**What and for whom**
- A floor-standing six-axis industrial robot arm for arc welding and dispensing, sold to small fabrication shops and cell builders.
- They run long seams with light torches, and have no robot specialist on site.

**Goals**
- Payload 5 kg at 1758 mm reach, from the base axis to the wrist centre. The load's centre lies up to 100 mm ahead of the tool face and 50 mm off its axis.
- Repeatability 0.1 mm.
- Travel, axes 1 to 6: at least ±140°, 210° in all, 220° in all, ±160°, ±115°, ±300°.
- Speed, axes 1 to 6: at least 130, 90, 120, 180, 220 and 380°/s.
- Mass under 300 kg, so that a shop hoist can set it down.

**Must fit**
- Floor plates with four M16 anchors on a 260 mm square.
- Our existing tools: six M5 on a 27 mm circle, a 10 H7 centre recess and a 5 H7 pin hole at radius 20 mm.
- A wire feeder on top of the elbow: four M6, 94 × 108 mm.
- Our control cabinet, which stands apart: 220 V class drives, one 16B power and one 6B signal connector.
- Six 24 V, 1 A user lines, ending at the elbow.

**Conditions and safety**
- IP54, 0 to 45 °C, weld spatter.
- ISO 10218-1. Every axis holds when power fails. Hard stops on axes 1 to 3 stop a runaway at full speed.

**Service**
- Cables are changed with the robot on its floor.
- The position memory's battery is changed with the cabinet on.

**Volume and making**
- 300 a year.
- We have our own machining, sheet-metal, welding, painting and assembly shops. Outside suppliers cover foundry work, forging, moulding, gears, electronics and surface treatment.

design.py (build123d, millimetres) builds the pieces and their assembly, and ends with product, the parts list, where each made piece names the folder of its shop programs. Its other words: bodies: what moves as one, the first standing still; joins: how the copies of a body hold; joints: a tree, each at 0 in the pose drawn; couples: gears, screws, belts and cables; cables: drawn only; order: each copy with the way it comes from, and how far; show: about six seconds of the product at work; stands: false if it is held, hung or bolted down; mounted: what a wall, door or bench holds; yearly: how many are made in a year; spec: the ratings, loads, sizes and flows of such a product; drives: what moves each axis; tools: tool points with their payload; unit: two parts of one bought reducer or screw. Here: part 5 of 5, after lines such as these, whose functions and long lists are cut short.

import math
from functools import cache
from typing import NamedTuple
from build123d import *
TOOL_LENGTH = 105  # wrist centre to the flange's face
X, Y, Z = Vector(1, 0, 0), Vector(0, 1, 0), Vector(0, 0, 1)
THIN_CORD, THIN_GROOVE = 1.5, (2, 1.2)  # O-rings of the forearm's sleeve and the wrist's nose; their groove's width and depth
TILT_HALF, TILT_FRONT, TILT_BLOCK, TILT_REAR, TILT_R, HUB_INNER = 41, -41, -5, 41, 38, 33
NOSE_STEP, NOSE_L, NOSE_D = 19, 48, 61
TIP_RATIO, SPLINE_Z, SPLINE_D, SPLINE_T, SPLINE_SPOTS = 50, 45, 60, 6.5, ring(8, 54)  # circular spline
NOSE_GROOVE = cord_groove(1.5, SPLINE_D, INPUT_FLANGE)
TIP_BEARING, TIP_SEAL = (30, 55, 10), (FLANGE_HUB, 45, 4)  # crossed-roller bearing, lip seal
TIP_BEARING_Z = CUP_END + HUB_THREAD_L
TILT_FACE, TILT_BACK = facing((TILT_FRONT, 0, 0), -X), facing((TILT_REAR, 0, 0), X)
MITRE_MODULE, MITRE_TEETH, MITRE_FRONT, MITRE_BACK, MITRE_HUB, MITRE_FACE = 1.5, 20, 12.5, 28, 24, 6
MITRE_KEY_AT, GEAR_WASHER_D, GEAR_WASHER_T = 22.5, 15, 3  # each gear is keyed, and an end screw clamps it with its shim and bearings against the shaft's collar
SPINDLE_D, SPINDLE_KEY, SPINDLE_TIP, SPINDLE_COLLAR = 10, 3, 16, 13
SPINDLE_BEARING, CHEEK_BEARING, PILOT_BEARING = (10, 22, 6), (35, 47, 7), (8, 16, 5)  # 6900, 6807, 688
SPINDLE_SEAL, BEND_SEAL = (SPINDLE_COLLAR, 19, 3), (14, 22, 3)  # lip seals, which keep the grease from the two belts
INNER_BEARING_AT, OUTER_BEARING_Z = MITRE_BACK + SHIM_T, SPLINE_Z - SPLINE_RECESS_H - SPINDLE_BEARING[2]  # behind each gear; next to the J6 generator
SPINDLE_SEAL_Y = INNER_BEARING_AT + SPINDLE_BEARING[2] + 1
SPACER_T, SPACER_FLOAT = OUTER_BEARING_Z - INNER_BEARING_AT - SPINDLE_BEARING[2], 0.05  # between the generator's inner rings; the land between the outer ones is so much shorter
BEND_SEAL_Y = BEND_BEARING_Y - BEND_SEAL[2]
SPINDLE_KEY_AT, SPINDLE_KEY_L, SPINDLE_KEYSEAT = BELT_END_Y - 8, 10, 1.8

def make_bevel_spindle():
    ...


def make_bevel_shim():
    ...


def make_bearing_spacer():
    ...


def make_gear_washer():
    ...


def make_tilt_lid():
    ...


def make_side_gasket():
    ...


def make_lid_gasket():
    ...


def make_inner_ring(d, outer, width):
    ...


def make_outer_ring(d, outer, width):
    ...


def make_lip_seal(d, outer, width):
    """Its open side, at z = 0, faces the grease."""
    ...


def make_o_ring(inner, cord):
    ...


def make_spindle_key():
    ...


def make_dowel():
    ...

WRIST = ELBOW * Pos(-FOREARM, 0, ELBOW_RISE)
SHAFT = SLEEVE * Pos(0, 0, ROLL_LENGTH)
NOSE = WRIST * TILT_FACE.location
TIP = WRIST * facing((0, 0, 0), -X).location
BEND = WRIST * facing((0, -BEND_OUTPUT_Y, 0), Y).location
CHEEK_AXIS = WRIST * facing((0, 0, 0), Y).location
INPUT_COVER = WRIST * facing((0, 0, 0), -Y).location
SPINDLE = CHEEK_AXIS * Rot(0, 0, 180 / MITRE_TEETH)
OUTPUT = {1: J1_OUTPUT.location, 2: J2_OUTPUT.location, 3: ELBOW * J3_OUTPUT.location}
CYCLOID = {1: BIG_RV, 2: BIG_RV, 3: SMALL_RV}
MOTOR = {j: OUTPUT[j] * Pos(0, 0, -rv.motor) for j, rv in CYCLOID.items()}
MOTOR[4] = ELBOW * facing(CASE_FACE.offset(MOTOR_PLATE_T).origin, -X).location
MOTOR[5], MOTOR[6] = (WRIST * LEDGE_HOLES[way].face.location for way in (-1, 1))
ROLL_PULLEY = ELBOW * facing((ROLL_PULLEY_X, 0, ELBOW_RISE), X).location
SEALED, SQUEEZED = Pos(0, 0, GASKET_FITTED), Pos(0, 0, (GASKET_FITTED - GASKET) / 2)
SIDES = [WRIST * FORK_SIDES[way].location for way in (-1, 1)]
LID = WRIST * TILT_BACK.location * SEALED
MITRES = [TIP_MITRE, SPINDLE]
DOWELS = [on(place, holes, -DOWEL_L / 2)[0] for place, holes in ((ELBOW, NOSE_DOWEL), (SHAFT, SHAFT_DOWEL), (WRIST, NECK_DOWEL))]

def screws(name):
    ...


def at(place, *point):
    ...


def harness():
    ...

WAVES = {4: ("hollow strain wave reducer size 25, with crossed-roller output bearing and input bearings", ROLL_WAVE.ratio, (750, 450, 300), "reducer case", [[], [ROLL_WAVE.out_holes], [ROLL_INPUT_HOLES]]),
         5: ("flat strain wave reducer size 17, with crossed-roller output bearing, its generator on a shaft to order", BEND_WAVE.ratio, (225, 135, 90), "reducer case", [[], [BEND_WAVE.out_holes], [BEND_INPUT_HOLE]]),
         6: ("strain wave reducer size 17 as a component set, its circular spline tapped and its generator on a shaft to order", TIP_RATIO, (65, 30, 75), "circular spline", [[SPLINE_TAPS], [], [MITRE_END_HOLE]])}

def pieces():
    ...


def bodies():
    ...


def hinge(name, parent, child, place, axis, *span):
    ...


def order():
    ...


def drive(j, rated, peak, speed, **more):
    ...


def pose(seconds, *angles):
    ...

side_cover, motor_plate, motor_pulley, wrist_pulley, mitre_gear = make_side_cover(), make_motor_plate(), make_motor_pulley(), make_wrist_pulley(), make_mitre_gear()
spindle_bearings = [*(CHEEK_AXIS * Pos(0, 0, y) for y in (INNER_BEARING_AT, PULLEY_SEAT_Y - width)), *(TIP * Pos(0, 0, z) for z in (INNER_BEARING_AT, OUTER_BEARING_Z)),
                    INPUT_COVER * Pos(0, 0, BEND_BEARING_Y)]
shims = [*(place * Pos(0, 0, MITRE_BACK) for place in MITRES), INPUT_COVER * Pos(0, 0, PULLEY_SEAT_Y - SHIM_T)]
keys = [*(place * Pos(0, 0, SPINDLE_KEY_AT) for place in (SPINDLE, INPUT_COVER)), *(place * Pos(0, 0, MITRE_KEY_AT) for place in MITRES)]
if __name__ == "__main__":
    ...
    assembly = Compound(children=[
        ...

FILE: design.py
        SPINDLE * make_bevel_spindle(),  # Bevel spindle-1
        *[place * Pos(SPINDLE_D / 2 - SPINDLE_KEYSEAT, 0, 0) * make_spindle_key() for place in keys],  # Spindle key
        *[place * make_inner_ring(*SPINDLE_BEARING) for place in spindle_bearings],  # Spindle bearing inner ring
        *[place * make_outer_ring(*SPINDLE_BEARING) for place in spindle_bearings],  # Spindle bearing outer ring
        *[place * mitre_gear for place in MITRES],  # Mitre gear
        *[place * Pos(0, 0, MITRE_FRONT - GEAR_WASHER_T) * make_gear_washer() for place in MITRES],  # Gear washer
        TIP * Pos(0, 0, OUTER_BEARING_Z - SPACER_T) * make_bearing_spacer(),  # Bearing spacer-1
        *[place * make_bevel_shim() for place in shims],  # Bevel shim
        NOSE * Pos(0, 0, NOSE_L - TIP_SEAL[2]) * make_lip_seal(*TIP_SEAL),  # Flange seal-1
        NOSE * Pos(0, 0, NOSE_GROOVE.start + NOSE_GROOVE.width / 2) * make_o_ring(SPLINE_D, THIN_CORD),  # Nose O-ring-1
        CHEEK_AXIS * Pos(0, 0, SPINDLE_SEAL_Y) * make_lip_seal(*SPINDLE_SEAL),  # Spindle seal-1
        INPUT_COVER * Pos(0, 0, BEND_SEAL_Y) * make_lip_seal(*BEND_SEAL),  # J5 input seal-1
        *[place * make_dowel() for place in DOWELS],  # Forearm dowel
        WRIST * TILT_BACK.location * SQUEEZED * make_lid_gasket(),  # Lid gasket-1
        LID * make_tilt_lid(),  # Tilt lid-1
        *[place * SQUEEZED * make_side_gasket() for place in SIDES],  # Side gasket
        *screws("Wrist plate screw"),  # Wrist plate screw
        *screws("Pulley screw with thread lock"),  # Pulley screw with thread lock
        *screws("J5 case screw"),  # J5 case screw
        *screws("J5 output screw"),  # J5 output screw
        *screws("Bearing cap screw"),  # Bearing cap screw
        *screws("Trunnion screw"),  # Trunnion screw
        *screws("Spline screw"),  # Spline screw
        *screws("Nose screw"),  # Nose screw
        *screws("Flange screw"),  # Flange screw
        *screws("Mitre screw with thread lock"),  # Mitre screw with thread lock
        *screws("Wrist grease plug"),  # Wrist grease plug
        *screws("Lid screw"),  # Lid screw
        *screws("Side cover screw"),  # Side cover screw
    ])

product = {
    "name": "Six-axis industrial robot arm",
    "yearly": 300,
    "pieces": pieces(),
    "bodies": bodies(),
    # the cable guide is also 0.1 tight; the dowels' m6 oversize isn't drawn
    "joins": [
        ["Cable guide-1", "Roll shaft-1", "snap"], ["Roll bearing inner ring-1", "Roll shaft-1", "press"], ["Cheek bearing inner ring-1", "Trunnion-1", "press"],
        ["Roll seal-1", "Forearm sleeve-1", "press"], ["Flange seal-1", "Wrist nose-1", "press"], ["Flange bearing inner ring-1", "Tool flange-1", "press"], ["Fork grommet-1", "Wrist fork-1", "press"],
        ["Spindle seal-1", "Trunnion-1", "press"], ["J5 input seal-1", "Input cover-1", "press"],
        ["J1 seal-1", "Base-1", "press"], *([f"Forearm dowel-{k + 1}", f"{piece}-1", "press"] for k, piece in enumerate(("Elbow housing", "Roll shaft", "Wrist fork"))),
    ],
    # J1 to J3 meet their stops within 1.5 degrees past each end; J4 to J6 are limited by the controller alone.
    # The controller also keeps the forearm off the base and the floor when the arm is folded low
    "joints": [
        hinge("J1", "base", "turret", OUTPUT[1], Z, -160, 160),
        hinge("J2", "turret", "upper arm", OUTPUT[2], -Y, -90, 150),
        hinge("J3", "upper arm", "elbow", OUTPUT[3], -Y, -160, 65),
        hinge("J4", "elbow", "forearm", SHAFT, -X, -180, 180),
        hinge("J5", "forearm", "hand", WRIST, -Y, -129, 129),
        hinge("J6", "hand", "flange", TIP * Pos(0, 0, TIP_BEARING_Z), -X, -360, 360),
        hinge("J1 rotor", "turret", "J1 rotor", MOTOR[1], Z),
        hinge("J2 rotor", "turret", "J2 rotor", MOTOR[2], -Y),
        hinge("J3 rotor", "elbow", "J3 rotor", MOTOR[3], -Y),
        hinge("J4 input", "elbow", "J4 input", ROLL_PULLEY, -X),
        hinge("J4 rotor", "elbow", "J4 rotor", MOTOR[4], -X),
        hinge("J5 input", "forearm", "J5 input", BEND, -Y),
        hinge("J5 rotor", "forearm", "J5 rotor", MOTOR[5], -Y),
        hinge("J6 input", "hand", "J6 input", TIP * Pos(0, 0, SPLINE_Z), -X),
        # the spindle and the J6 motor also turn when J5 bends with J6 held; here they follow J6 alone
        hinge("J6 spindle", "hand", "J6 spindle", SPINDLE * Pos(0, 0, TILT_HALF), Y),
        hinge("J6 rotor", "forearm", "J6 rotor", MOTOR[6], Y),
    ],
    "couples": [
        *({"follows": f"J{j} rotor", "drive": f"J{j}", "ratio": way * CYCLOID[j].ratio, "between": [f"J{j} input gear-1", f"J{j} reducer carrier-1"], "unit": True} for j, way in ((1, -1), (2, 1), (3, -1))),
        *({"follows": f"J{j} input", "drive": f"J{j}", "ratio": -ratio, "between": [f"J{j} wave generator-1", f"J{j} flexspline-1"], "unit": True} for j, (_, ratio, *_) in WAVES.items()),
        {"follows": "J4 rotor", "drive": "J4 input", "between": ["Motor pulley-1", "Roll pulley-1"], "belt": "J4 belt-1"},
        {"follows": "J5 rotor", "drive": "J5 input", "between": ["Motor pulley-2", "Wrist pulley-1"], "belt": "J5 belt-1"},
        {"follows": "J6 spindle", "drive": "J6 input", "ratio": -1, "between": ["Mitre gear-2", "Mitre gear-1"]},
        {"follows": "J6 rotor", "drive": "J6 spindle", "between": ["Motor pulley-3", "Wrist pulley-2"], "belt": "J6 belt-1"},
    ],
    # N m: the motor's torque through its ratio at 80 %, or the reducer's rating where that is less
    "drives": [drive(1, 690, 2080, 147), drive(2, 920, 2500, 101), drive(3, 320, 960, 134), drive(4, 82, 178, 200), drive(5, 16, 37, 250), drive(6, 21, 44, 443, **{"with": "J5"})],
    "tools": [{"on": "Tool flange-1", "at": list(at(WRIST, -TOOL_LENGTH, 0, 0)), "payload_kg": 5}],
    # Each cable is drawn as one cord, and but for the wrist plugs without plugs of its own
    # The steel ones are the greased spring sleeves in J1's trough, one round each cable, 5.2 to 14.2 across; the last two are the spatter-proof conduits NW 29 across J2 and J3.
    # In them and in the connector box a cable is a bunch of loose fine-stranded cores, 3.4 at the most, in its screen.
    # The bend that rolls with J1 has a radius of 54 in the two thickest sleeves (3.8 diameters), and of over 4 diameters in the others; a conduit bends on 60 or more.
    # The cables are gripped on both sides of each joint: by glands in base and turret, by clamps in upper arm and elbow, and along J4 by the wrist gland and the fork's grommet.
    # The two elbows at J3 swivel 68 degrees each way at the most, with 190 or more of free cable between each and its clamp.
    # Rails, all from the cabinet, which holds the six servo drives and is fed with 200 to 230 V, 25 A:
    #   motor phases, 220 V: J1 8.5 A (26 peak) and J2 11 A (33 peak) on 4 x 2.5 mm2 and J3 6 A (18 peak) on 4 x 1.5 mm2, one 40 A contact a phase;
    #     J4 2.8 A (8.4 peak), J5 and J6 1.6 A (4.8 peak) on 4 x 0.5 mm2, one 10 A contact a phase; each from its own drive, which limits its current
    #   brakes, 24 V, 3 A in all: one output of each drive, on 10 A contacts and a pair of 0.5 mm2 in the same power cable; the springs hold when it is off
    #   encoders, 5 V, 1.2 A: signal socket, link cable, encoder board, and one cable of three pairs to each encoder, read by its drive over RS-485, with the motor's temperature
    #   encoder backup, 3.6 V, 0.2 mA: the lithium cell on the encoder board, in the same cables; it is changed through the hatch with the cabinet on
    #   user lines, 24 V, 6 x 1 A: signal socket to the M12 socket on the elbow
    #   earth: wires of 2.5 mm2 from the power socket to lugs on connector plate, base, turret and upper arm; a core in each power cable earths that motor, and through its flange the elbow or fork
    #   screens: every cable has one, clamped in the base's metal glands and led on through the shells of the sockets, the wrist plugs and the motors' plugs
    # The cables of J5 and J6 part at the wrist plugs, which pass through the hole of the split wrist gland when the J4 belt is changed, and at their motors when the wrist is.
    # All cables are rated for 360 degrees of twist a metre; along J4 they run free for 515, which makes 350 at 180 degrees.
    # The stop buttons on cabinet and pendant open two contactors, which cut the phases and the brake supply.
    "cables": harness(),
    "order": order(),
    "show": [pose(1.3, -70, 30, 5, 0, 55, 0), pose(0.7, -70, 48, 8, 0, 34, 90), pose(1.6, 20, 48, 8, 0, 34, -180), pose(1.2, 95, -15, -20, 120, -70, 200), pose(1.2, 0, 0, 0, 0, 0, 0)],
    "spec": {"grams": 272000, "volts": 220, "watts": 5300, "ip": 54, "celsius": [0, 45]},
    "stands": False,
    "mounted": ["Base-1"],
}
